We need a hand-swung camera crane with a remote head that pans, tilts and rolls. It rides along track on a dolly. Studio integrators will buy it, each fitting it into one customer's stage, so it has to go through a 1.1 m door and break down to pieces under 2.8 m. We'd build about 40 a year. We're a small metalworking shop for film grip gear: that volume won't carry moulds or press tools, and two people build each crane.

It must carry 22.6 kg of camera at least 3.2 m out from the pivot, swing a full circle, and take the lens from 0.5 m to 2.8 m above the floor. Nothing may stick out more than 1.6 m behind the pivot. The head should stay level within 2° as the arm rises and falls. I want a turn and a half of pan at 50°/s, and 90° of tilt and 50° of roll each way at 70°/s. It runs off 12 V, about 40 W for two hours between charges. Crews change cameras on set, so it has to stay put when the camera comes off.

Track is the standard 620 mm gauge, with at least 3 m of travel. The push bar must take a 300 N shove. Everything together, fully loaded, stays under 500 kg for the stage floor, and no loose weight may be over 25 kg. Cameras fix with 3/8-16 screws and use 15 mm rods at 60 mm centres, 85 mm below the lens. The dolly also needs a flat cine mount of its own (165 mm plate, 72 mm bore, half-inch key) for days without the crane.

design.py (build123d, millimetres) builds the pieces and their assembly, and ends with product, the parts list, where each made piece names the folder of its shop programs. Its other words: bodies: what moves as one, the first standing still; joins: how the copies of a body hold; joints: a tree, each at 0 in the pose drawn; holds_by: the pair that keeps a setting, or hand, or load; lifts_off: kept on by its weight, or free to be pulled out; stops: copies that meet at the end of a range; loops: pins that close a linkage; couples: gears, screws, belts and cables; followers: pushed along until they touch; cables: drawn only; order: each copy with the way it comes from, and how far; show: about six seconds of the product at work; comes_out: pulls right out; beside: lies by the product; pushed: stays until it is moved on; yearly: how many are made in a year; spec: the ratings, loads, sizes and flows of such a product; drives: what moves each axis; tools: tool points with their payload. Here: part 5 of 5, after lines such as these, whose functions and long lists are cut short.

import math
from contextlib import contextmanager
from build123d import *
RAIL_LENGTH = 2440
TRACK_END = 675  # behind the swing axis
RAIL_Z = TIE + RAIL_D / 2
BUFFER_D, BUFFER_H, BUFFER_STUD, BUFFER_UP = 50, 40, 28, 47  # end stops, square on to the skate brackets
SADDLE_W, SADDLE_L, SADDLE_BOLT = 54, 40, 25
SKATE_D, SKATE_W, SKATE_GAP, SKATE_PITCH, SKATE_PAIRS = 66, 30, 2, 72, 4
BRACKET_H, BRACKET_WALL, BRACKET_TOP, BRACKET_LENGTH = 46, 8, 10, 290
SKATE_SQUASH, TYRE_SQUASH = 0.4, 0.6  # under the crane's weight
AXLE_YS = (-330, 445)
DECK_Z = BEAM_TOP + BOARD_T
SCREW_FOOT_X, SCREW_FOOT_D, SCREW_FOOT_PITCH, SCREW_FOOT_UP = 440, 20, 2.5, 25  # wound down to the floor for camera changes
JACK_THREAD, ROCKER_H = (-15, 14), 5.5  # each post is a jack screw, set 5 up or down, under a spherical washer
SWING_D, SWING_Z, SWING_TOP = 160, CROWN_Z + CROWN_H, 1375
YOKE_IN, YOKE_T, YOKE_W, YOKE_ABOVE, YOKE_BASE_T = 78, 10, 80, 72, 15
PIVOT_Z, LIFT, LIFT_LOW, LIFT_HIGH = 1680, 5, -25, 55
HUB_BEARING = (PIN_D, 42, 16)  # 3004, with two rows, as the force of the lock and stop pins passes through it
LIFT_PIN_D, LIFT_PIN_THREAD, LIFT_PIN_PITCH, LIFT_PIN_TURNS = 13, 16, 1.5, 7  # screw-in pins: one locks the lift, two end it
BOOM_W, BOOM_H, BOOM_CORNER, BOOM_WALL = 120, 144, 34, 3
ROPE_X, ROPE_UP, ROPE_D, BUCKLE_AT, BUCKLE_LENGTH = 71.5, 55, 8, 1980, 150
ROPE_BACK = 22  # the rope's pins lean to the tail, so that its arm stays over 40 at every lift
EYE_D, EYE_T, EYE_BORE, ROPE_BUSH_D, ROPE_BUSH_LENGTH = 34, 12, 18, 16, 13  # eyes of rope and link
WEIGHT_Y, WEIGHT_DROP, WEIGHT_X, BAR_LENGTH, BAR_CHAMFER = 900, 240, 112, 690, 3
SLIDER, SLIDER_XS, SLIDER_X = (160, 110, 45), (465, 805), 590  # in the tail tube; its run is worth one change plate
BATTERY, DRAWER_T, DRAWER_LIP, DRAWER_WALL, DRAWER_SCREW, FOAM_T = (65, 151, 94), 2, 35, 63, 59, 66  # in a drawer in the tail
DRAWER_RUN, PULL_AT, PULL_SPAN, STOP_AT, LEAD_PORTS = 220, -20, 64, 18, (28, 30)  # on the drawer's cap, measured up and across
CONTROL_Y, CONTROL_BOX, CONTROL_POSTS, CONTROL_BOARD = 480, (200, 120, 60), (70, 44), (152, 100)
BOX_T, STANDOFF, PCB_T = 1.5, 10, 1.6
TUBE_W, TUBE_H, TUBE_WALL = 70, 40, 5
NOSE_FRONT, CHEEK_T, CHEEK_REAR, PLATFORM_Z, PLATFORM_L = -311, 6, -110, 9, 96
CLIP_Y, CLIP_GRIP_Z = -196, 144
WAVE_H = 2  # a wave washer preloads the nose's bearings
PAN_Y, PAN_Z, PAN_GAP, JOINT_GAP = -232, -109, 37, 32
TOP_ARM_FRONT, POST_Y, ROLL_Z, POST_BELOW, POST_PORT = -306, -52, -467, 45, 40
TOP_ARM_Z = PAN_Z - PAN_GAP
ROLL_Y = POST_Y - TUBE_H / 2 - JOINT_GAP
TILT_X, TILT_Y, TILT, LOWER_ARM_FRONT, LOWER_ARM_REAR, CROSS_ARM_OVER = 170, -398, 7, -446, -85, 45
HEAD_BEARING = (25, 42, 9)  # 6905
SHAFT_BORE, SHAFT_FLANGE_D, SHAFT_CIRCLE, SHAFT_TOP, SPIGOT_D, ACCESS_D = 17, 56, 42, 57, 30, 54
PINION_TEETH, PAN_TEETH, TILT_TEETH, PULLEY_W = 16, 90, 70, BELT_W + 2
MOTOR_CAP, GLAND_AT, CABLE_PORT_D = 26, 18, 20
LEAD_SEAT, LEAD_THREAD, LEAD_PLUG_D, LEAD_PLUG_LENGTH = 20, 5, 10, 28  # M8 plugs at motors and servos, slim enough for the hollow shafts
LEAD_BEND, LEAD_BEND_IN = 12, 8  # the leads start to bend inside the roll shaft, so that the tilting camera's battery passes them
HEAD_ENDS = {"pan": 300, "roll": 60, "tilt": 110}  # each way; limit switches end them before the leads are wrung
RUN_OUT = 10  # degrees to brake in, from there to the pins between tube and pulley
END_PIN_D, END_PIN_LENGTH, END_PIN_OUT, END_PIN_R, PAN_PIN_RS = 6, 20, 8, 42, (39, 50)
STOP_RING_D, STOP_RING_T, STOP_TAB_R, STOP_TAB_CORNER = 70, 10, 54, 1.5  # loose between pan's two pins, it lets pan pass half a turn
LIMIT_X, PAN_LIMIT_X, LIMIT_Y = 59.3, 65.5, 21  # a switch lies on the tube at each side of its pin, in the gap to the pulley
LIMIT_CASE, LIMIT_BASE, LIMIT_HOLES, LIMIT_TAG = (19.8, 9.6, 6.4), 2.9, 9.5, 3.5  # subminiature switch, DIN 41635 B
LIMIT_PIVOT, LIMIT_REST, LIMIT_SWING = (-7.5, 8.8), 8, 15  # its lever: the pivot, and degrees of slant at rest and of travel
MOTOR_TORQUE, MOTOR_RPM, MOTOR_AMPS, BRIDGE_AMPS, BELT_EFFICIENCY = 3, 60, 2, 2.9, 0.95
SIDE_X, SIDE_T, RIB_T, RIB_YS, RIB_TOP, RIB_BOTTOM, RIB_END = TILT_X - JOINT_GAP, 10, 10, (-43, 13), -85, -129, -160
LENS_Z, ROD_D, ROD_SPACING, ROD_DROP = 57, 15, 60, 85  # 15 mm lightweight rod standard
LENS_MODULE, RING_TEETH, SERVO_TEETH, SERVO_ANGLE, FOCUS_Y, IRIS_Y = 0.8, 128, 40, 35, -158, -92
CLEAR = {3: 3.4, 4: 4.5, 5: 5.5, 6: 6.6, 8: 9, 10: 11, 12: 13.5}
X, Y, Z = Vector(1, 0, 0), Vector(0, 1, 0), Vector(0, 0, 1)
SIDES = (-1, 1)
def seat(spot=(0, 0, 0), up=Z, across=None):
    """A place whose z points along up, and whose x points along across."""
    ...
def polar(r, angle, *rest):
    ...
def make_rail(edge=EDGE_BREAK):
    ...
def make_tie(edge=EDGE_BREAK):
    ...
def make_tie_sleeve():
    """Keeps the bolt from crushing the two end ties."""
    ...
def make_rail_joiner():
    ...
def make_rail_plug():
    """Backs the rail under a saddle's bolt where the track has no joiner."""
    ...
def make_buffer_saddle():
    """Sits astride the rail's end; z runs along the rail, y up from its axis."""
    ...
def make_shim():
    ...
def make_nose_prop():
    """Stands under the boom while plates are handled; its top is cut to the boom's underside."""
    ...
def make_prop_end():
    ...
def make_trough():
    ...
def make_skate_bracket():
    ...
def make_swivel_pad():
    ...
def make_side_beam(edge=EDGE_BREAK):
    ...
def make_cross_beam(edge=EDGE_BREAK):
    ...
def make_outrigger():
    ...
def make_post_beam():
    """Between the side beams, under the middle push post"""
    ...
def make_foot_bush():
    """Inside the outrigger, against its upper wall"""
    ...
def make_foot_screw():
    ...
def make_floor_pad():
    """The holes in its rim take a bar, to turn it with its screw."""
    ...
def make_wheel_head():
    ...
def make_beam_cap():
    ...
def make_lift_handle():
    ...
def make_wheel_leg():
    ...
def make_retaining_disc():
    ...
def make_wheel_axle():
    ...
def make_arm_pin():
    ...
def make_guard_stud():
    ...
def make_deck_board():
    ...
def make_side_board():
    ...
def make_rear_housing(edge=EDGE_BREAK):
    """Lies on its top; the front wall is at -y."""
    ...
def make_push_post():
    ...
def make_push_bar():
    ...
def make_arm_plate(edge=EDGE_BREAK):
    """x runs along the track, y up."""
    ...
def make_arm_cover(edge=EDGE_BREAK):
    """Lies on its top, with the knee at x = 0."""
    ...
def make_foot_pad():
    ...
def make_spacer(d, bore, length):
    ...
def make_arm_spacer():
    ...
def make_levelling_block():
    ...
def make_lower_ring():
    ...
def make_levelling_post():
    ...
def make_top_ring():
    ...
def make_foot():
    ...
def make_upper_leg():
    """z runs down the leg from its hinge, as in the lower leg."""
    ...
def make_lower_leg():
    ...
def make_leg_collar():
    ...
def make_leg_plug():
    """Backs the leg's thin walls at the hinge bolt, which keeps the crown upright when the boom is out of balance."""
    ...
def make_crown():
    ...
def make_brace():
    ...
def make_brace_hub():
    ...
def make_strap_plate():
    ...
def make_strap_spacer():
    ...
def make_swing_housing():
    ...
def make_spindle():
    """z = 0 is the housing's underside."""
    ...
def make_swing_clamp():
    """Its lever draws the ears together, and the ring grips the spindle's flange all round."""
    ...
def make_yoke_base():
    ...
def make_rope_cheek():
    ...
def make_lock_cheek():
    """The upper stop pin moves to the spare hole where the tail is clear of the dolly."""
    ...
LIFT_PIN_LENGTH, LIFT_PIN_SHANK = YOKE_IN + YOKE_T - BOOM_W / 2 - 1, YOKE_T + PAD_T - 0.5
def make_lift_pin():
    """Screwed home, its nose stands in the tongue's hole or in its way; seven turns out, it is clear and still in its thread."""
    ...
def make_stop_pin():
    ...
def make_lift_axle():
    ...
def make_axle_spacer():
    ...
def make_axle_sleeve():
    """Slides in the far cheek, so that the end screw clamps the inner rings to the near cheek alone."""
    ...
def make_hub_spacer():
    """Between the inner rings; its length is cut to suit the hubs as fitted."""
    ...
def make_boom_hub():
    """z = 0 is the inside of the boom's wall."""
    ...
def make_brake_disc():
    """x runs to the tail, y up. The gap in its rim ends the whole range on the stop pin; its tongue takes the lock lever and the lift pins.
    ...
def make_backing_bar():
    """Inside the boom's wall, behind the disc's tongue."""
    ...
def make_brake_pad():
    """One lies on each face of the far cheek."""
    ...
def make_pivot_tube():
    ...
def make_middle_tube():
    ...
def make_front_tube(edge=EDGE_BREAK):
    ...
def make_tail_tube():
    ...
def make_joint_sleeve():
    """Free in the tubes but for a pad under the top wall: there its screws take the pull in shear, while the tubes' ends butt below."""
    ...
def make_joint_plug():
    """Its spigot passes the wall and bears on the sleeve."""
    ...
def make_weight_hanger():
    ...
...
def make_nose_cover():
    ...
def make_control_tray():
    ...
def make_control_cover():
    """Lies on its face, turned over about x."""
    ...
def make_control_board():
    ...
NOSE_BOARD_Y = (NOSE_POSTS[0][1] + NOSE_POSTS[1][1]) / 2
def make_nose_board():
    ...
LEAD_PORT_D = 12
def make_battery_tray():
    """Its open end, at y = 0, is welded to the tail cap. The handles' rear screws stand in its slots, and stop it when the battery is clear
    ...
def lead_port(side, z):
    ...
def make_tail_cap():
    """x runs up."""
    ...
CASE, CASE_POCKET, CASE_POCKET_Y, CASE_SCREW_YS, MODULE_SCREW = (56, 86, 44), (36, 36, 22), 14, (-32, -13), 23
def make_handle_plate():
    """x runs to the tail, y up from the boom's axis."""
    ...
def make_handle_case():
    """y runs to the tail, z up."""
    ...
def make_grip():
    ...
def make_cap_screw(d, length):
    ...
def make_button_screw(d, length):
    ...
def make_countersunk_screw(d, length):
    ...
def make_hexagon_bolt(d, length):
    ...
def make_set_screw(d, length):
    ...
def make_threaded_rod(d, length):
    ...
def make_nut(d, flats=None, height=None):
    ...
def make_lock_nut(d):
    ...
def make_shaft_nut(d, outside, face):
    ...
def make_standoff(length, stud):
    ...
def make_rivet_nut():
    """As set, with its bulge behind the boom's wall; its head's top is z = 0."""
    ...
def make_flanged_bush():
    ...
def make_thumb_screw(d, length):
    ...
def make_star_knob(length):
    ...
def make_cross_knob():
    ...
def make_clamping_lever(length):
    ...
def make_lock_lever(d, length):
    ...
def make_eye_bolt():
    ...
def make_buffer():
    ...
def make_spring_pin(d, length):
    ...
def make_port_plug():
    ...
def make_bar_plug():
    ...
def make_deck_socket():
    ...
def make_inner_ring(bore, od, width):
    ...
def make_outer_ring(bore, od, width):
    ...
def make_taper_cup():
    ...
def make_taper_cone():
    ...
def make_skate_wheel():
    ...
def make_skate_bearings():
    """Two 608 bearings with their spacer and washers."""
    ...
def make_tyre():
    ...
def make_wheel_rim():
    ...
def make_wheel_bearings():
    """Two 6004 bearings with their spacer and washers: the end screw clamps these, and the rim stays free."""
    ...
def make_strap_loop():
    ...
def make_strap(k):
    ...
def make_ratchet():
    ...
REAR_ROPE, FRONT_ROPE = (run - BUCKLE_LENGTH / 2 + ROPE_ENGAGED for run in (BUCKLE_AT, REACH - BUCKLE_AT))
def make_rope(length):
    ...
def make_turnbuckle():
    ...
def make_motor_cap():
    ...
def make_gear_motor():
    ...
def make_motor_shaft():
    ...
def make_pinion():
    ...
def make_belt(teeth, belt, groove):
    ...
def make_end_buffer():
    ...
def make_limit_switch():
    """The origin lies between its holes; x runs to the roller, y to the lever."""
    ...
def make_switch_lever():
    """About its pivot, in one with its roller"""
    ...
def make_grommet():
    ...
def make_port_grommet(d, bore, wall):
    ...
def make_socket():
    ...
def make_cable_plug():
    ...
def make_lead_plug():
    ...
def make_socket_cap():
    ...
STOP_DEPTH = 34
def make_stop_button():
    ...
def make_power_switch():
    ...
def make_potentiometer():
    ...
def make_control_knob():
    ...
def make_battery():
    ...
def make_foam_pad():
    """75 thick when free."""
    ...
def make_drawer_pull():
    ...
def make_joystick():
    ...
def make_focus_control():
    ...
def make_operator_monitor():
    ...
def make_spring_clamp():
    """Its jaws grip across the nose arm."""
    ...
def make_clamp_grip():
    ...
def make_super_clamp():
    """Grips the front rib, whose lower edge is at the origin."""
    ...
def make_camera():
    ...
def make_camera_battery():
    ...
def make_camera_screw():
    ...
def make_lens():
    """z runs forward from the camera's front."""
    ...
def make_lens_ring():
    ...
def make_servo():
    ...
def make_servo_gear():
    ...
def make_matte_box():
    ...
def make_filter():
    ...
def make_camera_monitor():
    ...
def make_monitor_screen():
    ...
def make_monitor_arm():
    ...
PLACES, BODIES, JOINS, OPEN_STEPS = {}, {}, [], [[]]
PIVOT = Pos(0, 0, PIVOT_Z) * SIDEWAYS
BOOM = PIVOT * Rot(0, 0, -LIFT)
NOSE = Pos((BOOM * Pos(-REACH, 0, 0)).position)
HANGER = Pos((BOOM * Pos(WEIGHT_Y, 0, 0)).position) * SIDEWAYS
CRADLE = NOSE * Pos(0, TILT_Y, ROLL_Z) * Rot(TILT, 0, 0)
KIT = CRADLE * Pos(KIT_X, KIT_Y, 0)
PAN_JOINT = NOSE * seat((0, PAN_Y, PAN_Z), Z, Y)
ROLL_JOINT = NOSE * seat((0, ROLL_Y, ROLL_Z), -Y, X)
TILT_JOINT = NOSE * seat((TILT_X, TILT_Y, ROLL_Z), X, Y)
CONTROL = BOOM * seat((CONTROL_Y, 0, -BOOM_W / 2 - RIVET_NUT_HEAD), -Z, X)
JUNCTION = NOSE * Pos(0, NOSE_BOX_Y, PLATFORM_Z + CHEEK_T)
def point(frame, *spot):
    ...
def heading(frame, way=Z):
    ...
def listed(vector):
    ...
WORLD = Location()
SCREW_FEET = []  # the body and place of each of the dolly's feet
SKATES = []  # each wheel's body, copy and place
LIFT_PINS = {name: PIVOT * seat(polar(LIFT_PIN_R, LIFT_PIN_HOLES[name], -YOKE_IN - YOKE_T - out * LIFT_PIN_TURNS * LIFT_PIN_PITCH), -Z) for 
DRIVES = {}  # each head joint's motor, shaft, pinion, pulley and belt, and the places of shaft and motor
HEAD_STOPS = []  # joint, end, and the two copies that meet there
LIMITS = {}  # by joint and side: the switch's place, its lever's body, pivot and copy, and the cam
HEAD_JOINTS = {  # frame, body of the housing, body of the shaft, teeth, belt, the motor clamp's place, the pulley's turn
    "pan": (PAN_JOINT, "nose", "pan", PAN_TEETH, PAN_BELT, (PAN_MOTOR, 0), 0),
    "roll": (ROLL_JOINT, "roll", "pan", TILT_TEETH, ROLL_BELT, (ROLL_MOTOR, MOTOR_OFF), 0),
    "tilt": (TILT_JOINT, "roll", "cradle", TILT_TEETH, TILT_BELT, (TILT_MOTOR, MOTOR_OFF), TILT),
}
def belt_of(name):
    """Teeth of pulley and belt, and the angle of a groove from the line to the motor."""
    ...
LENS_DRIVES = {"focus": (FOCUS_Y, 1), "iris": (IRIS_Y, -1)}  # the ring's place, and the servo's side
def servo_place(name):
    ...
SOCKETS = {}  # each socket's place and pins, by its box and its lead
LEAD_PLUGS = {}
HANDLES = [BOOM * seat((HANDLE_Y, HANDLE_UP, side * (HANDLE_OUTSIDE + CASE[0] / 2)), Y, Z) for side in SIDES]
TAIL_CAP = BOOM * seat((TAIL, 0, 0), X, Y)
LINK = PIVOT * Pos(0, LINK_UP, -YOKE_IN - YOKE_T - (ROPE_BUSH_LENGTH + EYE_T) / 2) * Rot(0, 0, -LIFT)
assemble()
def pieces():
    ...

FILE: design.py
# ---------------------------------------------------------------- axes


def hinge(name, on, moves, frame, span=None, way=Z, **words):
    return {"name": name, "type": "hinge", "on": on, "moves": moves, "at": listed(frame.position), "axis": listed(heading(frame, way)), **({"range": span} if span else {}), **words}


END_STOP = SADDLE_L + BUFFER_H + BRACKET_LENGTH / 2  # from the rail's end to the middle of a skate that touches its buffers
TRAVEL = [TRACK_END - 2 * RAIL_LENGTH + END_STOP - AXLE_YS[0], TRACK_END - END_STOP - AXLE_YS[1]]
LIFT_RANGE = [LIFT_LOW - LIFT, LIFT_HIGH - LIFT]
PIN_OUT, PIN_OFF = 360 * LIFT_PIN_TURNS, 360 * math.ceil(LIFT_PIN_SHANK / LIFT_PIN_PITCH + 1)  # clear of the tongue, and off its thread
TRIM_RANGE = [end - SLIDER_X for end in SLIDER_XS]
HEAD_RANGES = {name: [side * (end + RUN_OUT) - HEAD_JOINTS[name][6] for side in SIDES] for name, end in HEAD_ENDS.items()}
LENS_RANGES = {"focus": [-150, 150], "iris": [-40, 40]}
SERVO_RATIO = RING_TEETH / SERVO_TEETH
SKATE_RATIO = round(math.degrees(1 / (SKATE_D / 2 - SKATE_SQUASH)), 3)  # degrees for each mm of travel
PAYLOAD = 22.6  # kg


def head_drive(name):
    ratio = HEAD_JOINTS[name][3] / PINION_TEETH
    torque = MOTOR_TORQUE * ratio * BELT_EFFICIENCY
    return {"joint": name, "by": list(DRIVES[name][:2]), "rated": round(torque, 1), "peak": round(torque * BRIDGE_AMPS / MOTOR_AMPS, 1), "speed": round(6 * MOTOR_RPM / ratio)}


# ---------------------------------------------------------------- cables


def spots(body, frame, *places):
    return [(body, point(frame, *place), None) for place in places]


def on_boom(*places):
    """Each place is given to the right, toward the tail, and up from the lift axle."""
    return spots("boom", BOOM, *[(along, up, right) for right, along, up in places])


def along(body, frame, way, *places):
    return [(body, point(frame, *place), heading(frame, way)) for place in places]


def backward(run):
    return [(body, spot, way and -way) for body, spot, way in run[::-1]]


def from_plug(body, lead):
    return along(body, SOCKETS[body, lead][0], Z, (0, 0, 36), (0, 0, 42))


BOARD_TOP = BOX_T + STANDOFF + PCB_T


def from_header(body, name):
    frame, (x, y) = (JUNCTION * Pos(0, NOSE_BOARD_Y, 0), NOSE_HEADERS[name]) if body == "nose" else (CONTROL, CONTROL_HEADERS[name])
    return along(body, frame, Z, (x, y, BOARD_TOP))


def to_plug(name):
    return along(*LEAD_PLUGS[name], -Z, (0, 0, LEAD_PLUG_LENGTH + 4), (0, 0, LEAD_PLUG_LENGTH))


def cable(d, finish, *runs):
    """Where no direction is given, the cable passes smoothly from the point before to the next."""
    run = [place for part in runs for place in part]
    through = []
    for k, (body, spot, way) in enumerate(run):
        legs = [(b[1] - a[1]).normalized() for a, b in zip(run[max(k - 1, 0):k + 1], run[max(k, 1):k + 2])]
        through.append([body, [round(v, 1) for v in spot], [round(v, 3) for v in (way or sum(legs, Vector())).normalized()]])
    return {"d": d, "finish": finish, "through": through}


def through_head(x, offset, turn):
    """Down the pan shaft, across to the post, down it, and flat over the roll shaft's rim, at that turn from the cross arm."""
    port, under = TOP_ARM_Z - TUBE_H - POST_PORT - 4, TOP_ARM_Z - TUBE_H - 12
    mouth, out = Vector(x, ROLL_Y - SHAFT_TOP + LEAD_BEND_IN, ROLL_Z + offset), X.rotate(Axis.Y, -turn)
    return (along("nose", NOSE, -Z, (x, PAN_Y + offset, PAN_Z + SHAFT_TOP)) + along("pan", NOSE, -Z, (x, PAN_Y + offset, under))
            + along("pan", NOSE, Y, (x, PAN_Y + 45, under - 45 + offset), (x, POST_Y - TUBE_H / 2, port + offset))
            + along("pan", NOSE, -Z, (x, POST_Y + 5 + offset, port - 25), (x, POST_Y + 5 - offset, ROLL_Z + 25))
            + along("pan", NOSE, -Y, (x, POST_Y - TUBE_H / 2, ROLL_Z + offset)) + along("roll", NOSE, -Y, mouth) + along("roll", NOSE, out, mouth + (out - Y) * LEAD_BEND))


def head_leads():
    black = "black rubber"
    inside = [from_header("nose", name) + along("nose", JUNCTION, -Z, (x, NOSE_PORT_Y + 3, BOARD_TOP), (x, NOSE_PORT_Y + 2, -CHEEK_T)) for name, x in (("roll", -2.5), ("tilt", 2.5))]
    return [
        cable(5, black, from_plug("nose", "pan"), spots("nose", NOSE, (45, -382, 34), (80, -350, 18), (88, -285, -8), (97, -228, -65), (102, -208, -125), (100, -265, -180), (80, -345, -190), (42, -380, -155), (22, -362, -95), (48, -325, -52), (68, -250, -42), (74, -160, -52), (98, -110, -44), (82, -74, -31)), to_plug("pan")),
        cable(4, black, inside[0], through_head(-2.5, 2, 55), spots("roll", NOSE, (22, -164, -437), (76, -175, -416), (92, -180, -348), (114, -184, -324)), to_plug("roll")),
        cable(4, black, inside[1], through_head(2.5, 2, 10), spots("roll", NOSE, (84, -180, -440), (150, -240, -398), (200, -295, -338), (236, -332, -322)), to_plug("tilt")),
        cable(4, black, from_plug("nose", "lens"), spots("nose", NOSE, (-50, -378, 34), (-78, -345, 14), (-82, -290, -25), (-62, -248, -48)), along("nose", NOSE, X, (-38, -240, -44)), through_head(0, -3, -20),
              spots("roll", NOSE, (110, -205, -512), (190, -280, -522), (240, -345, -490), (256, -382, -470)), along("roll", NOSE, -X, (TILT_X + SHAFT_TOP, TILT_Y, ROLL_Z)),
              along("cradle", CRADLE, -X, (SIDE_X - SIDE_T, 0, 0)), spots("cradle", CRADLE, (100, -12, -6), (64, -40, -38), (20, -56, -56)), to_plug("focus")),
        cable(4, black, backward(to_plug("onward")), spots("cradle", KIT, (36, -144, -52), (0, -142, -56), (-36, -140, -52)), to_plug("iris")),
        cable(5, black, on_boom((90, -2865, -440), (90, -2868, -455), (90, -2925, -497), (90, -3030, -505), (90, -3160, -470), (90, -3245, -365), (90, -3290, -245), (90, -3370, -145), (90, -3475, -70), (95, -3580, -34)),
              spots("nose", NOSE, (92, -60, -28), (84, -125, 20), (52, -160, 92), (10, -178, 116)), along("nose", NOSE, -Y, (0, CLIP_Y, 112)), spots("nose", NOSE, (24, -222, 116), (62, -196, 70), (80, -160, -20), (86, -182, -130)),
              spots("pan", NOSE, (72, -180, -210), (72, -165, -300)), spots("roll", NOSE, (112, -205, -355), (175, -250, -410), (222, -205, -426), (238, -95, -440), (250, 30, -488), (250, -95, -530), (225, -210, -514), (192, -305, -520), (180, -265, -572)),
              spots("cradle", NOSE, (150, -265, -635), (92, -312, -650), (118, -305, -700), (122, -255, -748), (90, -232, -680), (36, -218, -590), (-20, -218, -505)), along("cradle", KIT, -Y, (30, 106, -40), (30, 100, -40))),
    ]


def to_limit(name, side):
    return along(HEAD_JOINTS[name][1], LIMITS[name, side][0], Y, (0, -LIMIT_BASE - LIMIT_TAG, 0))


def limit_leads():
    """A branch of each motor's lead runs from its plug, along the motor and past the clamp, to the nearer switch; a link goes on to the other."""
    leads = []
    for name, side, way in (("pan", -1, [(122, -41, 8), (100, -30, -5)]), ("roll", 1, [(97, 80, 16), (86, 37, -4)]), ("tilt", 1, [(88, 78, 14), (87, 37, -4)])):
        frame, body, *_ = HEAD_JOINTS[name]
        plug, down = LEAD_PLUGS[name][1], heading(frame, -Z)
        turned = [(body, point(plug, 0, 0, LEAD_PLUG_LENGTH + 20) + down * 16, down), (body, point(plug, 0, 0, LEAD_PLUG_LENGTH + 4) + down * 38, None)]
        leads.append(cable(4, "black rubber", backward(to_plug(name)), turned, spots(body, frame, *way), to_limit(name, side)))
        ends = backward(to_limit(name, side)) + to_limit(name, -side)
        bow = (ends[0][1] + ends[1][1]) / 2 + heading(frame, (LIMIT_Y, 0, -2))
        leads.append(cable(3, "black rubber", ends[:1], [(body, bow, heading(frame, Y * -side))], ends[1:]))
    return leads


def past_hanger(lead, lane):
    """From the control box in under the link, and side by side along the tail's upper far bevel."""
    right, up = 5 * lane - 56, 5 * lane + 47.5
    return from_plug("boom", lead) + on_boom((-92, 665, -0.6 * CONTROL_SOCKETS[lead][2] + 12), (right - 10, 712, up - 4), (right, 755, up), (right, 900, up), (right, 1060, up))


def boom_cables():
    black, blue, floor = "black rubber", "#1f2fa8 rubber", 4
    monitor = PIVOT * Pos(0, 0, YOKE_IN + YOKE_T + 258)
    coil = [polar(118 + 9 * (k // 6 % 3), 60 * k, 6 + 1.3 * k) for k in range(30)]
    return [
        cable(6, black, from_plug("boom", "motors"), on_boom((-102, 300, -10), (-76, 268, 28), (-44, 205, 66), (-16, 100, 78), (-16, -140, 78), (-52, -310, 62), (-72, -560, 10), (-66, -760, -58), (-26, -900, -84), (30, -1210, -165), (60, -1460, -250), (84, -1545, -110), (90, -1740, 24), (82, -1840, 74), (40, -1950, 92), (10, -2080, 138), (10, -2320, 98), (10, -2560, 78), (40, -2800, 84), (82, -2890, 66), (88, -3015, -45), (66, -3085, -160), (45, -3165, -228), (64, -3255, -205), (82, -3360, -140), (84, -3480, -30), (84, -3530, 66), (25, -3630, 88), (16, -3700, 84)), spots("nose", NOSE, (15, -112, 64)), backward(from_plug("nose", "motors"))),
        cable(5, black, from_plug("boom", "lens"), on_boom((-100, 306, 28), (-72, 272, 46), (-44, 190, 74), (-24, 100, 78), (-24, -140, 78), (-58, -290, 56), (-70, -420, 0), (-70, -640, -30), (-72, -900, 20), (-52, -1400, 66), (-72, -1900, 10), (-68, -2250, -46), (-40, -2500, -78), (0, -2740, -88), (40, -3025, -190), (56, -3220, -200), (74, -3400, -90), (90, -3520, 30), (60, -3560, 88), (-8, -3650, 92), (-14, -3700, 84)), spots("nose", NOSE, (-14, -115, 62)), backward(from_plug("nose", "lens in"))),
        cable(8, blue, on_boom((90, -2865, -385), (90, -2862, -350), (90, -2825, -210), (90, -2875, -105), (88, -2905, -35), (86, -2885, 32), (80, -2840, 68), (62, -2790, 78), (80, -2745, 68), (88, -2705, 38), (86, -2610, 0), (86, -2465, -80), (86, -2230, -115), (86, -2050, -85), (86, -2030, -25), (88, -2100, 35), (82, -2085, 72), (60, -2010, 88), (88, -1855, 62), (90, -1715, -45), (90, -1650, -235), (90, -1355, -285), (90, -900, -190), (90, -830, -65), (88, -925, 25), (84, -880, 66), (60, -775, 80), (82, -600, 68), (90, -420, 40), (112, -160, 10)),
              spots("yoke", PIVOT, (-50, 22, 160), (-10, 24, 240), (28, 0, 290), (32, -45, 312)), along("yoke", monitor, Z, (30, -70, 4))),
        cable(8, blue, along("yoke", monitor, -Z, (-30, -70, 4)), spots("yoke", WORLD, (290, -50, 1640), (210, -60, 1590), (175, -80, 1455)),
              spots("dolly", WORLD, (125, -135, 1305), (50, -190, 1225), (-60, -180, 1165), (-170, -40, 1055), (-150, 30, 925), (-55, 130, 840), (75, 200, 785), (215, 275, 715), (390, 290, 635), (495, 200, 530), (520, 60, 430), (570, -60, 205), (680, -200, 30), (750, -225, floor), (750, 40, floor), (630, 400, floor), (550, 380, floor), (590, -155, floor), (665, -650, floor), (735, -725, floor), (790, -440, floor), (785, 300, floor))),
        cable(18, "#3a3a3e plastic", on_boom((90, -2865, -440), (90, -2865, -385))),  # the video cables' coupling
        cable(9, black, spots("dolly", Pos(-330, -60, DECK_Z), *coil)),  # spare extension lead
        cable(6, black, past_hanger("battery", 0), on_boom((-50, 1170, 66), (-44, 1250, 150), (-36, 1300, 120), (-32, 1275, 50)), along("boom", TAIL_CAP, -Z, lead_port(-1, 14), lead_port(-1, -FOAM_T))),
        cable(5, black, past_hanger("stop", 2), on_boom((-20, 1170, 84), (14, 1250, 160), (30, 1300, 124), (30, 1275, 50)), along("boom", TAIL_CAP, -Z, lead_port(1, 14), lead_port(1, -38)), along("boom", TAIL_CAP, Z, (STOP_AT, 0, -40), (STOP_AT, 0, DRAWER_T - STOP_DEPTH))),
        *[cable(5, black, past_hanger(lead, lane), on_boom(*way), along("boom", handle, Z, *[(0, CASE_POCKET_Y, -CASE[2] / 2 + up) for up in (-6, CASE[2] - 20)]))
          for lead, lane, handle, way in (("joystick", 1, HANDLES[0], [(-66, 1150, 48), (-90, 1205, 24), (-102, 1295, -8)]), ("focus", 3, HANDLES[1], [(-32, 1090, 76), (0, 1120, 80), (32, 1145, 77), (58, 1170, 58), (90, 1205, 24), (102, 1295, -8)]))],
    ]


def box_wiring():
    """From the boards' headers to the sockets, and to what sits in the control box's cover."""
    leads = [(body, name, place) for (body, lead), (place, _) in SOCKETS.items() for name in (HEAD_JOINTS if (body, lead) == ("boom", "motors") else [lead])]
    under = box_height(CONTROL_BOX) - BOX_T
    panel = {"switch": (*SWITCH_AT, under - 14), "speed": (*KNOBS_AT[0], under - 9), "ramp": (*KNOBS_AT[1], under - 9)}
    wires = [cable(3, "grey rubber", from_header(body, name), along(body, place, Z, (0, 0, -8))) for body, name, place in leads]
    return wires + [cable(2, finish, from_header("boom", name), along("boom", CONTROL, Z, (x + off, y, z))) for name, (x, y, z) in panel.items() for off, finish in ((-3, "red rubber"), (3, "black rubber"))]


def cables():
    return head_leads() + limit_leads() + boom_cables() + box_wiring()


def copies(name, piece):
    return [place * piece for place in PLACES[name]]


if __name__ == "__main__":
    assembly = Compound(children=[
        *copies("Rail", make_rail()),  # Rail
        *copies("Tie", make_tie()),  # Tie
        *copies("Rail joiner", make_rail_joiner()),  # Rail joiner
        *copies("Spring pin", make_spring_pin(5, 30)),  # Spring pin
        *copies("Tie sleeve", make_tie_sleeve()),  # Tie sleeve
        *copies("Rail plug", make_rail_plug()),  # Rail plug
        *copies("Buffer saddle", make_buffer_saddle()),  # Buffer saddle
        *copies("Buffer", make_buffer()),  # Buffer
        *copies("Shim", make_shim()),  # Shim
        *copies("Nose prop", make_nose_prop()),  # Nose prop
        *copies("Prop end", make_prop_end()),  # Prop end
        *copies("Foot screw", make_foot_screw()),  # Foot screw
        *copies("Floor pad", make_floor_pad()),  # Floor pad
        *copies("Trough", make_trough()),  # Trough
        *copies("Swivel pad", make_swivel_pad()),  # Swivel pad
        *copies("Skate bracket", make_skate_bracket()),  # Skate bracket
        *copies("Skate wheel", make_skate_wheel()),  # Skate wheel
        *copies("Skate bearings", make_skate_bearings()),  # Skate bearings
        *copies("Cross beam", make_cross_beam()),  # Cross beam
        *copies("Side beam", make_side_beam()),  # Side beam
        *copies("Post beam", make_post_beam()),  # Post beam
        *copies("Wheel head", make_wheel_head()),  # Wheel head
        *copies("Outrigger", make_outrigger()),  # Outrigger
        *copies("Foot bush", make_foot_bush()),  # Foot bush
        *copies("Beam cap", make_beam_cap()),  # Beam cap
        *copies("Lift handle", make_lift_handle()),  # Lift handle
        *copies("Push post", make_push_post()),  # Push post
        *copies("Arm plate", make_arm_plate()),  # Arm plate
        *copies("Arm cover", make_arm_cover()),  # Arm cover
        *copies("Foot pad", make_foot_pad()),  # Foot pad
        *copies("Arm spacer", make_arm_spacer()),  # Arm spacer
        *copies("Arm pin", make_arm_pin()),  # Arm pin
        *copies("Wheel leg", make_wheel_leg()),  # Wheel leg
        *copies("Retaining disc", make_retaining_disc()),  # Retaining disc
        *copies("Rear housing", make_rear_housing()),  # Rear housing
        *copies("Push bar", make_push_bar()),  # Push bar
        *copies("Bar plug", make_bar_plug()),  # Bar plug
        *copies("Guard stud", make_guard_stud()),  # Guard stud
        *copies("Wheel axle", make_wheel_axle()),  # Wheel axle
        *copies("Tyre", make_tyre()),  # Tyre
        *copies("Wheel rim", make_wheel_rim()),  # Wheel rim
        *copies("Wheel bearings", make_wheel_bearings()),  # Wheel bearings
        *copies("Levelling block", make_levelling_block()),  # Levelling block
        *copies("Cross knob", make_cross_knob()),  # Cross knob
        *copies("Lower ring", make_lower_ring()),  # Lower ring
        *copies("Levelling post", make_levelling_post()),  # Levelling post

        *copies("Spherical washer", make_spacer(17, CLEAR[8], ROCKER_H)),  # Spherical washer
        *copies("Top ring", make_top_ring()),  # Top ring
        *copies("Deck board", make_deck_board()),  # Deck board
        *copies("Deck socket", make_deck_socket()),  # Deck socket
        *copies("Side board", make_side_board()),  # Side board
        *copies("Eye bolt", make_eye_bolt()),  # Eye bolt
        *copies("Swing housing", make_swing_housing()),  # Swing housing
        *copies("Taper bearing outer ring", make_taper_cup()),  # Taper bearing outer ring
        *copies("Taper bearing inner ring", make_taper_cone()),  # Taper bearing inner ring
        *copies("Spindle", make_spindle()),  # Spindle
        *copies("Shaft nut M30", make_shaft_nut(30, 45, 38)),  # Shaft nut M30
        *copies("Swing clamp", make_swing_clamp()),  # Swing clamp
        *copies("Swing lever", make_lock_lever(8, 40)),  # Swing lever
        *copies("Crown", make_crown()),  # Crown
        *copies("Upper leg", make_upper_leg()),  # Upper leg
        *copies("Leg plug", make_leg_plug()),  # Leg plug
        *copies("Leg collar", make_leg_collar()),  # Leg collar
        *copies("Lower leg", make_lower_leg()),  # Lower leg
        *copies("Foot", make_foot()),  # Foot
        *copies("Brace", make_brace()),  # Brace
        *copies("Brace hub", make_brace_hub()),  # Brace hub
        *copies("Strap spacer", make_strap_spacer()),  # Strap spacer
        *copies("Strap plate", make_strap_plate()),  # Strap plate
        *copies("Strap loop", make_strap_loop()),  # Strap loop
        *copies("Front strap", make_strap(0)),  # Front strap
        *copies("Strap ratchet", make_ratchet()),  # Strap ratchet
        *copies("Rear strap", make_strap(2)),  # Rear strap
        *copies("Yoke base", make_yoke_base()),  # Yoke base
        *copies("Rope cheek", make_rope_cheek()),  # Rope cheek
        *copies("Lock cheek", make_lock_cheek()),  # Lock cheek
        *copies("Stop pin", make_stop_pin()),  # Stop pin
        *copies("Star knob M10x30", make_star_knob(30)),  # Star knob M10x30
        *copies("Pivot tube", make_pivot_tube()),  # Pivot tube
        *copies("Backing bar", make_backing_bar()),  # Backing bar
        *copies("Boom hub", make_boom_hub()),  # Boom hub
        *copies("Brake disc", make_brake_disc()),  # Brake disc
        *copies("Boom bearing outer ring", make_outer_ring(*HUB_BEARING)),  # Boom bearing outer ring
        *copies("Boom bearing inner ring", make_inner_ring(*HUB_BEARING)),  # Boom bearing inner ring
        *copies("Hub spacer", make_hub_spacer()),  # Hub spacer
        *copies("Joint sleeve", make_joint_sleeve()),  # Joint sleeve
        *copies("Axle spacer", make_axle_spacer()),  # Axle spacer
        *copies("Axle sleeve", make_axle_sleeve()),  # Axle sleeve
        *copies("Lift axle", make_lift_axle()),  # Lift axle
        *copies("Brake pad", make_brake_pad()),  # Brake pad
        *copies("Lift lever", make_lock_lever(12, 40)),  # Lift lever
        *copies("Lift pin", make_lift_pin()),  # Lift pin
        *copies("Tail tube", make_tail_tube()),  # Tail tube
        *copies("Rivet nut", make_rivet_nut()),  # Rivet nut
        *copies("Joint plug", make_joint_plug()),  # Joint plug
        *copies("Handle plate", make_handle_plate()),  # Handle plate
        *copies("Sliding weight", make_sliding_weight()),  # Sliding weight
        *copies("Middle tube", make_middle_tube()),  # Middle tube
        *copies("Port plug", make_port_plug()),  # Port plug
        *copies("Front tube", make_front_tube()),  # Front tube
        *copies("Nose arm", make_nose_arm()),  # Nose arm
        *copies("Pivot block", make_pivot_block()),  # Pivot block
        *copies("Nose shaft", make_nose_shaft()),  # Nose shaft
        *copies("Level lever", make_level_lever()),  # Level lever
        *copies("Wave washer", make_spacer(26, 20.5, WAVE_H)),  # Wave washer
        *copies("Rear rope", make_rope(REAR_ROPE)),  # Rear rope
        *copies("Plain bush", make_plain_bush()),  # Plain bush
        *copies("Turnbuckle nut", make_nut(12, height=6)),  # Turnbuckle nut
        *copies("Turnbuckle", make_turnbuckle()),  # Turnbuckle
        *copies("Front rope", make_rope(FRONT_ROPE)),  # Front rope
        *copies("Rope bush", make_rope_bush()),  # Rope bush
        *copies("Nose cheek", make_nose_cheek()),  # Nose cheek
        *copies("Mount rail", make_mount_rail()),  # Mount rail
        *copies("Pan tube", make_pan_tube()),  # Pan tube
        *copies("Tube plug", make_tube_plug()),  # Tube plug
        *copies("Bearing housing", make_bearing_housing()),  # Bearing housing
        *copies("Head bearing outer ring", make_outer_ring(*HEAD_BEARING)),  # Head bearing outer ring
        *copies("Head bearing inner ring", make_inner_ring(*HEAD_BEARING)),  # Head bearing inner ring
        *copies("Bearing spacer", make_bearing_spacer()),  # Bearing spacer
        *copies("Head shaft", make_head_shaft()),  # Head shaft
        *copies("Shaft nut M25", make_shaft_nut(25, 38, 32)),  # Shaft nut M25
        *copies("End pin", make_spring_pin(END_PIN_D, END_PIN_LENGTH)),  # End pin
        *copies("End buffer", make_end_buffer()),  # End buffer
        *copies("Limit switch", make_limit_switch()),  # Limit switch
        *copies("Switch lever", make_switch_lever()),  # Switch lever
        *copies("Stop ring", make_stop_ring()),  # Stop ring
        *copies("Pan pulley", make_pan_pulley()),  # Pan pulley
        *copies("Motor clamp", make_motor_clamp()),  # Motor clamp
        *copies("Motor sleeve", make_motor_sleeve()),  # Motor sleeve
        *copies("Gear motor", make_gear_motor()),  # Gear motor
        *copies("Motor shaft", make_motor_shaft()),  # Motor shaft
        *copies("Motor cap", make_motor_cap()),  # Motor cap
        *copies("Pinion", make_pinion()),  # Pinion
        *copies("Pan belt", make_belt(*belt_of("pan"))),  # Pan belt
        *copies("Top arm", make_top_arm()),  # Top arm
        *copies("Grommet", make_grommet()),  # Grommet
        *copies("Crush block", make_crush_block()),  # Crush block
        *copies("Drop post", make_drop_post()),  # Drop post
        *copies("Port grommet", make_port_grommet(CABLE_PORT_D, 14, TUBE_WALL)),  # Port grommet
        *copies("Front plate", make_front_plate()),  # Front plate
        *copies("Cross arm", make_cross_arm()),  # Cross arm
        *copies("Tilt pulley", make_tilt_pulley()),  # Tilt pulley
        *copies("Roll belt", make_belt(*belt_of("roll"))),  # Roll belt
        *copies("Lower arm", make_lower_arm()),  # Lower arm
        *copies("Clamping lever", make_clamping_lever(50)),  # Clamping lever
        *copies("Tilt belt", make_belt(*belt_of("tilt"))),  # Tilt belt
        *copies("Side plate", make_side_plate()),  # Side plate
        *copies("Cradle rib", make_cradle_rib()),  # Cradle rib
        *copies("Cradle end", make_cradle_end()),  # Cradle end
        *copies("Camera plate", make_camera_plate()),  # Camera plate
        *copies("Rod bracket", make_rod_bracket()),  # Rod bracket
        *copies("Clamp bar", make_clamp_bar()),  # Clamp bar
        *copies("Lens rod", make_lens_rod()),  # Lens rod
        *copies("Camera", make_camera()),  # Camera
        *copies("Camera battery", make_camera_battery()),  # Camera battery
        *copies("Monitor arm", make_monitor_arm()),  # Monitor arm
        *copies("Camera monitor", make_camera_monitor()),  # Camera monitor
        *copies("Monitor screen", make_monitor_screen()),  # Monitor screen
        *copies("Lens", make_lens()),  # Lens
        *copies("Lens ring", make_lens_ring()),  # Lens ring
        *copies("Camera screw", make_camera_screw()),  # Camera screw
        *copies("Lens servo", make_servo()),  # Lens servo
        *copies("Servo gear", make_servo_gear()),  # Servo gear
        *copies("Matte box", make_matte_box()),  # Matte box
        *copies("Filter", make_filter()),  # Filter
        *copies("Trim weight", make_trim_weight()),  # Trim weight
        *copies("Super clamp", make_super_clamp()),  # Super clamp
        *copies("Platform", make_platform()),  # Platform
        *copies("Nose tray", make_nose_tray()),  # Nose tray
        *copies("Standoff M3x10 male", make_standoff(10, 6)),  # Standoff M3x10 male
        *copies("Nose board", make_nose_board()),  # Nose board
        *copies("Socket 9 pin", make_socket()),  # Socket 9 pin
        *copies("Panel nut M16", make_nut(16, 19, 2)),  # Panel nut M16
        *copies("Socket 3 pin", make_socket()),  # Socket 3 pin
        *copies("Socket 7 pin", make_socket()),  # Socket 7 pin
        *copies("Socket 8 pin", make_socket()),  # Socket 8 pin
        *copies("Standoff M3x30 male", make_standoff(30, 6)),  # Standoff M3x30 male
        *copies("Nose cover", make_nose_cover()),  # Nose cover
        *copies("Control tray", make_control_tray()),  # Control tray
        *copies("Standoff M3x10", make_standoff(10, 0)),  # Standoff M3x10
        *copies("Control board", make_control_board()),  # Control board
        *copies("Socket 4 pin", make_socket()),  # Socket 4 pin
        *copies("Socket 2 pin", make_socket()),  # Socket 2 pin
        *copies("Socket 6 pin", make_socket()),  # Socket 6 pin
        *copies("Socket 5 pin", make_socket()),  # Socket 5 pin
        *copies("Standoff M3x60 male", make_standoff(60, 6)),  # Standoff M3x60 male
        *copies("Control cover", make_control_cover()),  # Control cover
        *copies("Power switch", make_power_switch()),  # Power switch
        *copies("Panel nut M6", make_nut(6, 8, 2)),  # Panel nut M6
        *copies("Potentiometer", make_potentiometer()),  # Potentiometer
        *copies("Panel nut M7", make_nut(7, 10, 2)),  # Panel nut M7
        *copies("Control knob", make_control_knob()),  # Control knob
        *copies("Cable plug 9 pin", make_cable_plug()),  # Cable plug 9 pin
        *copies("Cable plug 3 pin", make_cable_plug()),  # Cable plug 3 pin
        *copies("Cable plug 7 pin", make_cable_plug()),  # Cable plug 7 pin
        *copies("Cable plug 8 pin", make_cable_plug()),  # Cable plug 8 pin
        *copies("Cable plug 4 pin", make_cable_plug()),  # Cable plug 4 pin
        *copies("Cable plug 2 pin", make_cable_plug()),  # Cable plug 2 pin
        *copies("Cable plug 6 pin", make_cable_plug()),  # Cable plug 6 pin
        *copies("Cable plug 5 pin", make_cable_plug()),  # Cable plug 5 pin
        *copies("Spring clamp", make_spring_clamp()),  # Spring clamp
        *copies("Clamp grip", make_clamp_grip()),  # Clamp grip
        *copies("Lead plug", make_lead_plug()),  # Lead plug
        *copies("Socket cap", make_socket_cap()),  # Socket cap
        *copies("Battery tray", make_battery_tray()),  # Battery tray
        *copies("Tail cap", make_tail_cap()),  # Tail cap
        *copies("Lead grommet", make_port_grommet(LEAD_PORT_D, 6, DRAWER_T)),  # Lead grommet
        *copies("Stop button", make_stop_button()),  # Stop button
        *copies("Drawer pull", make_drawer_pull()),  # Drawer pull
        *copies("Foam pad", make_foam_pad()),  # Foam pad
        *copies("Battery", make_battery()),  # Battery
        *copies("Handle case", make_handle_case()),  # Handle case
        *copies("Grip", make_grip()),  # Grip
        *copies("Joystick", make_joystick()),  # Joystick
        *copies("Focus control", make_focus_control()),  # Focus control
        *copies("Operator monitor", make_operator_monitor()),  # Operator monitor
        *copies("Hanger spacer", make_hanger_spacer()),  # Hanger spacer
        *copies("Link hanger", make_link_hanger()),  # Link hanger
        *copies("Flanged bush", make_flanged_bush()),  # Flanged bush
        *copies("Weight hanger", make_weight_hanger()),  # Weight hanger
        *copies("Hanger pin", make_hanger_pin()),  # Hanger pin
        *copies("Link spacer", make_link_spacer()),  # Link spacer
        *copies("Hanger link", make_hanger_link()),  # Hanger link
        *copies("Weight bar", make_weight_bar()),  # Weight bar
        *copies("Weight spacer", make_weight_spacer()),  # Weight spacer
        *copies("Large weight", make_large_weight()),  # Large weight
        *copies("Medium weight", make_medium_weight()),  # Medium weight
        *copies("Small weight", make_small_weight()),  # Small weight
        *copies("Change plate", make_change_plate()),  # Change plate
        *copies("Weight collar", make_weight_collar()),  # Weight collar
        *copies("Button screw M3x6", make_button_screw(3, 6)),  # Button screw M3x6
        *copies("Button screw M3x8", make_button_screw(3, 8)),  # Button screw M3x8
        *copies("Button screw M4x10", make_button_screw(4, 10)),  # Button screw M4x10
        *copies("Button screw M5x12", make_button_screw(5, 12)),  # Button screw M5x12
        *copies("Button screw M5x16", make_button_screw(5, 16)),  # Button screw M5x16
        *copies("Button screw M5x20", make_button_screw(5, 20)),  # Button screw M5x20
        *copies("Button screw M5x25", make_button_screw(5, 25)),  # Button screw M5x25
        *copies("Button screw M6x16", make_button_screw(6, 16)),  # Button screw M6x16
        *copies("Button screw M6x30", make_button_screw(6, 30)),  # Button screw M6x30
        *copies("Button screw M8x20", make_button_screw(8, 20)),  # Button screw M8x20
        *copies("Button screw M8x25", make_button_screw(8, 25)),  # Button screw M8x25
        *copies("Cap screw M2x10", make_cap_screw(2, 10)),  # Cap screw M2x10
        *copies("Cap screw M5x10", make_cap_screw(5, 10)),  # Cap screw M5x10
        *copies("Cap screw M5x20", make_cap_screw(5, 20)),  # Cap screw M5x20
        *copies("Cap screw M5x35", make_cap_screw(5, 35)),  # Cap screw M5x35
        *copies("Cap screw M5x40", make_cap_screw(5, 40)),  # Cap screw M5x40
        *copies("Cap screw M5x50", make_cap_screw(5, 50)),  # Cap screw M5x50
        *copies("Cap screw M5x55", make_cap_screw(5, 55)),  # Cap screw M5x55
        *copies("Cap screw M6x25", make_cap_screw(6, 25)),  # Cap screw M6x25
        *copies("Cap screw M6x55", make_cap_screw(6, 55)),  # Cap screw M6x55
        *copies("Cap screw M6x65", make_cap_screw(6, 65)),  # Cap screw M6x65
        *copies("Cap screw M8x16", make_cap_screw(8, 16)),  # Cap screw M8x16
        *copies("Cap screw M8x20", make_cap_screw(8, 20)),  # Cap screw M8x20
        *copies("Cap screw M8x35", make_cap_screw(8, 35)),  # Cap screw M8x35
        *copies("Cap screw M8x40", make_cap_screw(8, 40)),  # Cap screw M8x40
        *copies("Cap screw M8x50", make_cap_screw(8, 50)),  # Cap screw M8x50
        *copies("Cap screw M8x60", make_cap_screw(8, 60)),  # Cap screw M8x60
        *copies("Cap screw M8x65", make_cap_screw(8, 65)),  # Cap screw M8x65
        *copies("Cap screw M10x20", make_cap_screw(10, 20)),  # Cap screw M10x20
        *copies("Cap screw M10x25", make_cap_screw(10, 25)),  # Cap screw M10x25
        *copies("Cap screw M10x30", make_cap_screw(10, 30)),  # Cap screw M10x30
        *copies("Cap screw M10x35", make_cap_screw(10, 35)),  # Cap screw M10x35
        *copies("Cap screw M10x40", make_cap_screw(10, 40)),  # Cap screw M10x40
        *copies("Cap screw M10x70", make_cap_screw(10, 70)),  # Cap screw M10x70
        *copies("Cap screw M10x80", make_cap_screw(10, 80)),  # Cap screw M10x80
        *copies("Cap screw M10x90", make_cap_screw(10, 90)),  # Cap screw M10x90
        *copies("Cap screw M12x25", make_cap_screw(12, 25)),  # Cap screw M12x25
        *copies("Cap screw M12x40", make_cap_screw(12, 40)),  # Cap screw M12x40
        *copies("Countersunk screw M5x16", make_countersunk_screw(5, 16)),  # Countersunk screw M5x16
        *copies("Countersunk screw M5x20", make_countersunk_screw(5, 20)),  # Countersunk screw M5x20
        *copies("Countersunk screw M5x40", make_countersunk_screw(5, 40)),  # Countersunk screw M5x40
        *copies("Countersunk screw M8x30", make_countersunk_screw(8, 30)),  # Countersunk screw M8x30
        *copies("Countersunk screw M8x45", make_countersunk_screw(8, 45)),  # Countersunk screw M8x45
        *copies("Hexagon bolt M8x80", make_hexagon_bolt(8, 80)),  # Hexagon bolt M8x80
        *copies("Hexagon bolt M10x30", make_hexagon_bolt(10, 30)),  # Hexagon bolt M10x30
        *copies("Large washer M8", make_spacer(24, 8.4, 2)),  # Large washer M8
        *copies("Large washer M12", make_spacer(37, 13, 3)),  # Large washer M12
        *copies("Lock nut M6", make_lock_nut(6)),  # Lock nut M6
        *copies("Lock nut M8", make_lock_nut(8)),  # Lock nut M8
        *copies("Lock nut M10", make_lock_nut(10)),  # Lock nut M10
        *copies("Nut M12", make_nut(12)),  # Nut M12
        *copies("Set screw M4x5", make_set_screw(4, 5)),  # Set screw M4x5
        *copies("Set screw M5x10", make_set_screw(5, 10)),  # Set screw M5x10
        *copies("Thin nut M10", make_nut(10, height=5)),  # Thin nut M10
        *copies("Threaded rod M12x280", make_threaded_rod(12, 280)),  # Threaded rod M12x280
        *copies("Thumb screw M4x8", make_thumb_screw(4, 8)),  # Thumb screw M4x8
        *copies("Thumb screw M5x16", make_thumb_screw(5, 16)),  # Thumb screw M5x16
        *copies("Thumb screw M6x12", make_thumb_screw(6, 12)),  # Thumb screw M6x12
        *copies("Thumb screw M6x25", make_thumb_screw(6, 25)),  # Thumb screw M6x25
        *copies("Thumb screw M8x25", make_thumb_screw(8, 25)),  # Thumb screw M8x25
        *copies("Washer M8", make_spacer(16, 8.4, 1.6)),  # Washer M8
        *copies("Washer M10", make_spacer(20, 10.5, 2)),  # Washer M10
    ])

product = {
    "name": "Camera crane with remote head on a tracked dolly",
    "yearly": 40,
    "pieces": pieces(),
    "bodies": BODIES,
    "joins": JOINS,
    "joints": [
        {"name": "travel", "type": "slide", "on": "track", "moves": "dolly", "at": [0, 0, RAIL_Z], "axis": [0, 1, 0], "range": TRAVEL, "lifts_off": True},
        *[hinge(body, "dolly", body, place * Pos(0, 0, SKATE_GAP + SKATE_W / 2)) for body, _, place in SKATES],
        *[hinge(body, "dolly", body, place, [-360 * SCREW_FOOT_UP / SCREW_FOOT_PITCH, 0]) | {"type": "screw", "pitch": SCREW_FOOT_PITCH} for body, place in SCREW_FEET],
        hinge("swing", "dolly", "yoke", Pos(0, 0, SWING_TOP), holds_by=["Swing clamp-1", "Spindle-1"]),
        # As set, the stop pins end the lift at -14 and 32 degrees, clear of floor and dolly at every swing. The rest of the jib's range wants them out, and the tail swung off the push bar.
        hinge("lift", "yoke", "boom", PIVOT, LIFT_RANGE, -Z, holds_by=["Brake pad-2", "Lock cheek-1"], after={"upper pin": PIN_OUT, "lower pin": PIN_OUT, "swing": 120}),
        *[hinge(name + " pin", "yoke", name + " pin", place, [-PIN_OUT, PIN_OFF - PIN_OUT] if name == "lock" else [0, PIN_OFF]) | {"type": "screw", "pitch": LIFT_PIN_PITCH, "comes_out": True} for name, place in LIFT_PINS.items()],
        {"name": "trim", "type": "slide", "on": "boom", "moves": "trim", "at": listed(point(BOOM, SLIDER_X, -BOOM_H / 2, 0)), "axis": listed(heading(BOOM, X)), "range": TRIM_RANGE, "holds_by": ["Sliding weight-1", "Tail tube-1"]},
        hinge("hanger", "boom", "hanger", HANGER),
        hinge("link", "yoke", "link", LINK * Pos(0, 0, EYE_T / 2), None, -Z),
        hinge("level", "boom", "nose", NOSE, None, -X),
        hinge("rope", "yoke", "rope", PIVOT * Pos(ROPE_BACK, ROPE_UP, ROPE_X), None, -Z),
        hinge("pan", "nose", "pan", PAN_JOINT * Pos(0, 0, TUBE_H / 2), HEAD_RANGES["pan"]),
        hinge("stop ring", "pan", "stop ring", PAN_JOINT * Pos(0, 0, PULLEY_FACE + STOP_RING_T / 2)),
        hinge("roll", "pan", "roll", ROLL_JOINT * Pos(0, 0, TUBE_H / 2), HEAD_RANGES["roll"]),
        hinge("tilt", "roll", "cradle", TILT_JOINT * Pos(0, 0, TUBE_H / 2), HEAD_RANGES["tilt"]),
        *[hinge(name + " motor", HEAD_JOINTS[name][1], name + " motor", DRIVES[name][5]) for name in HEAD_JOINTS],
        *[hinge(body, HEAD_JOINTS[name][1], body, pivot, [0, LIMIT_SWING], -Z) for (name, _), (_, body, pivot, *_) in LIMITS.items()],
        *[hinge(name, "cradle", name + " ring", KIT * seat((0, y, LENS_Z), Y * -side), LENS_RANGES[name]) for name, (y, side) in LENS_DRIVES.items()],
        *[hinge(name + " servo", "cradle", name + " servo", servo_place(name)) for name in LENS_DRIVES],
    ],
    "loops": [
        {"between": ["rope", "nose"], "at": listed(point(NOSE, ROPE_X, ROPE_BACK, ROPE_UP)), "axis": [1, 0, 0]},
        {"between": ["link", "hanger"], "at": listed(point(LINK, WEIGHT_Y, 0, EYE_T / 2)), "axis": [1, 0, 0]},
    ],
    "stops": [
        {"joint": "travel", "at": TRAVEL[0], "between": ["Skate bracket-1", "Buffer-3"]},
        {"joint": "travel", "at": TRAVEL[1], "between": ["Skate bracket-3", "Buffer-1"]},
        *[{"joint": "lift", "at": end, "between": ["Brake disc-1", "Stop pin-1"]} for end in LIFT_RANGE],
        *[{"joint": "trim", "at": end, "between": ["Thumb screw M8x25-1", "Tail tube-1"]} for end in TRIM_RANGE],
        *[{"joint": name, "at": HEAD_RANGES[name][side > 0], "between": pair} for name, side, pair in HEAD_STOPS],
    ],
    "followers": [
        {"joint": "stop ring", "between": ["Stop ring-1", "End buffer-1"], "pushed": True},  # until the pulley's pin comes up it waits at the roller, just short of the buffer
        *[{"joint": body, "between": [lever, cam], "toward": -1} for _, body, _, lever, cam in LIMITS.values()],
    ],
    "couples": [
        *[{"follows": body, "drive": "travel", "between": [wheel, "Rail-1" if place.position.X < 0 else "Rail-2"], "friction": True, "ratio": math.copysign(SKATE_RATIO, heading(place).X)} for body, wheel, place in SKATES],
        *[{"follows": name + " motor", "drive": name, "between": list(DRIVES[name][2:4]), "belt": DRIVES[name][4]} for name in HEAD_JOINTS],
        *[{"follows": name + " servo", "drive": name, "ratio": -SERVO_RATIO, "between": [BODIES[name + " servo"][0], BODIES[name + " ring"][0]]} for name in LENS_DRIVES],
    ],
    "drives": [
        *[head_drive(name) for name in HEAD_JOINTS],
        *[{"joint": name, "by": [f"Lens servo-{k}", f"Servo gear-{k}"], "rated": 0.75, "peak": 1, "speed": 75} for k, name in enumerate(("iris", "focus"), 1)],
    ],
    "tools": [{"on": "Camera plate-1", "at": listed(CRADLE.position), "payload_kg": PAYLOAD}],
    # Supply rails
    #   12 V, 10 A peak: battery, 15 A fuse in its lead, the 4-pin socket with two pins for each pole, 10 A fuse on the control board.
    #   Controls, 12 V, 0.1 A: from that fuse through a 1 A fuse and the power switch to the controller, and on through the stop button (2-pin socket) to the relay's coil.
    #   Drives, 12 V, 7 A rated and 9.5 A peak: from the 10 A fuse through the relay's 10 A contact, so switch and button each cut all motors and servos.
    #     The controller senses this rail; its firmware, which is not part of this design, must wait for a centred joystick after a stop.
    #   6.5 V, 1 A: step-down converter on the nose board, fed from the drives' rail through a 2 A fuse and the lens harness.
    #     On that board 12 V comes in on a 4-pin header and 6.5 V leaves on a 5-pin one, so the two leads cannot be swapped.
    #   5 V, 20 mA: the controller's regulator, for joystick and potentiometers.
    #   Camera and monitors run on their own batteries.
    # Loads and inputs
    #   Pan, roll and tilt motors, 2 A each: a DRV8871 bridge each, limited to 2.9 A; 8-pin motor harness, nose board,
    #     then the 3-pin pan lead, and the roll and tilt leads through the hollow shafts; an M8 plug at each motor.
    #   Limit switches, two on each of these axes, 2.9 A: a motor's lead has three cores, A, B and brake, and a five-core branch from its plug to the switches.
    #     Each pole of the motor lies on one switch's common tag, A or B on its closed tag, and the brake core on both open tags; the joints are sleeved.
    #     At an end the switch takes the pole that was positive off the bridge, and lays it through 3.9 ohms and a diode on the nose board to the lower of A and B.
    #     So the motor brakes within the run-out whatever the controller asks, and can only be driven back.
    #   Focus and iris servos, 0.4 A each: pulses from the controller; 7-pin lens harness, nose board,
    #     then the 9-pin lens lead through all three shafts to an M8 plug at the focus servo, and on to the iris servo.
    #   Joystick (6 pins), focus control (5 pins), speed and ramp knobs: the controller's analogue inputs.
    #   The head is speed controlled by eye and has no encoders or brakes; its gearboxes hold the balanced camera,
    #     and the end pins' buffers are met only if an axis is turned by hand or a switch fails.
    #   Video: the black lead from the camera, a coupling, and the blue lead to the operator's monitor and on to the floor.
    #     It hangs outside the head, and is paid out by hand for more than half a turn of pan.
    "cables": cables(),
    "order": OPEN_STEPS[0],
    "beside": ["Shim-1", "Shim-2", "Nose prop-1", "Prop end-1", "Foot screw-1", "Floor pad-1"],
    "show": [
        {"move": {"travel": -900, "lift": 14, "tilt": 30, "focus": 60}, "seconds": 2},
        {"move": {"travel": -2000, "swing": 40, "pan": -65, "roll": 25, "iris": 25}, "seconds": 2},
        {"move": {"swing": -25, "lift": -12, "pan": 50, "roll": -35, "tilt": -25, "focus": -90}, "seconds": 3},
        {"move": {"travel": 0, "swing": 0, "lift": 0, "pan": 0, "roll": 0, "tilt": 0, "focus": 0, "iris": 0}, "seconds": 2},
    ],
    "spec": {"grams": 372000, "volts": 12, "watts": 40, "run_hours": 2, "loads": [{"on": "Camera plate-1", "newtons": round(9.81 * PAYLOAD), "way": [0, 0, -1], "at": listed(point(CRADLE, 0, 0, CAMERA_Z))}]},
}
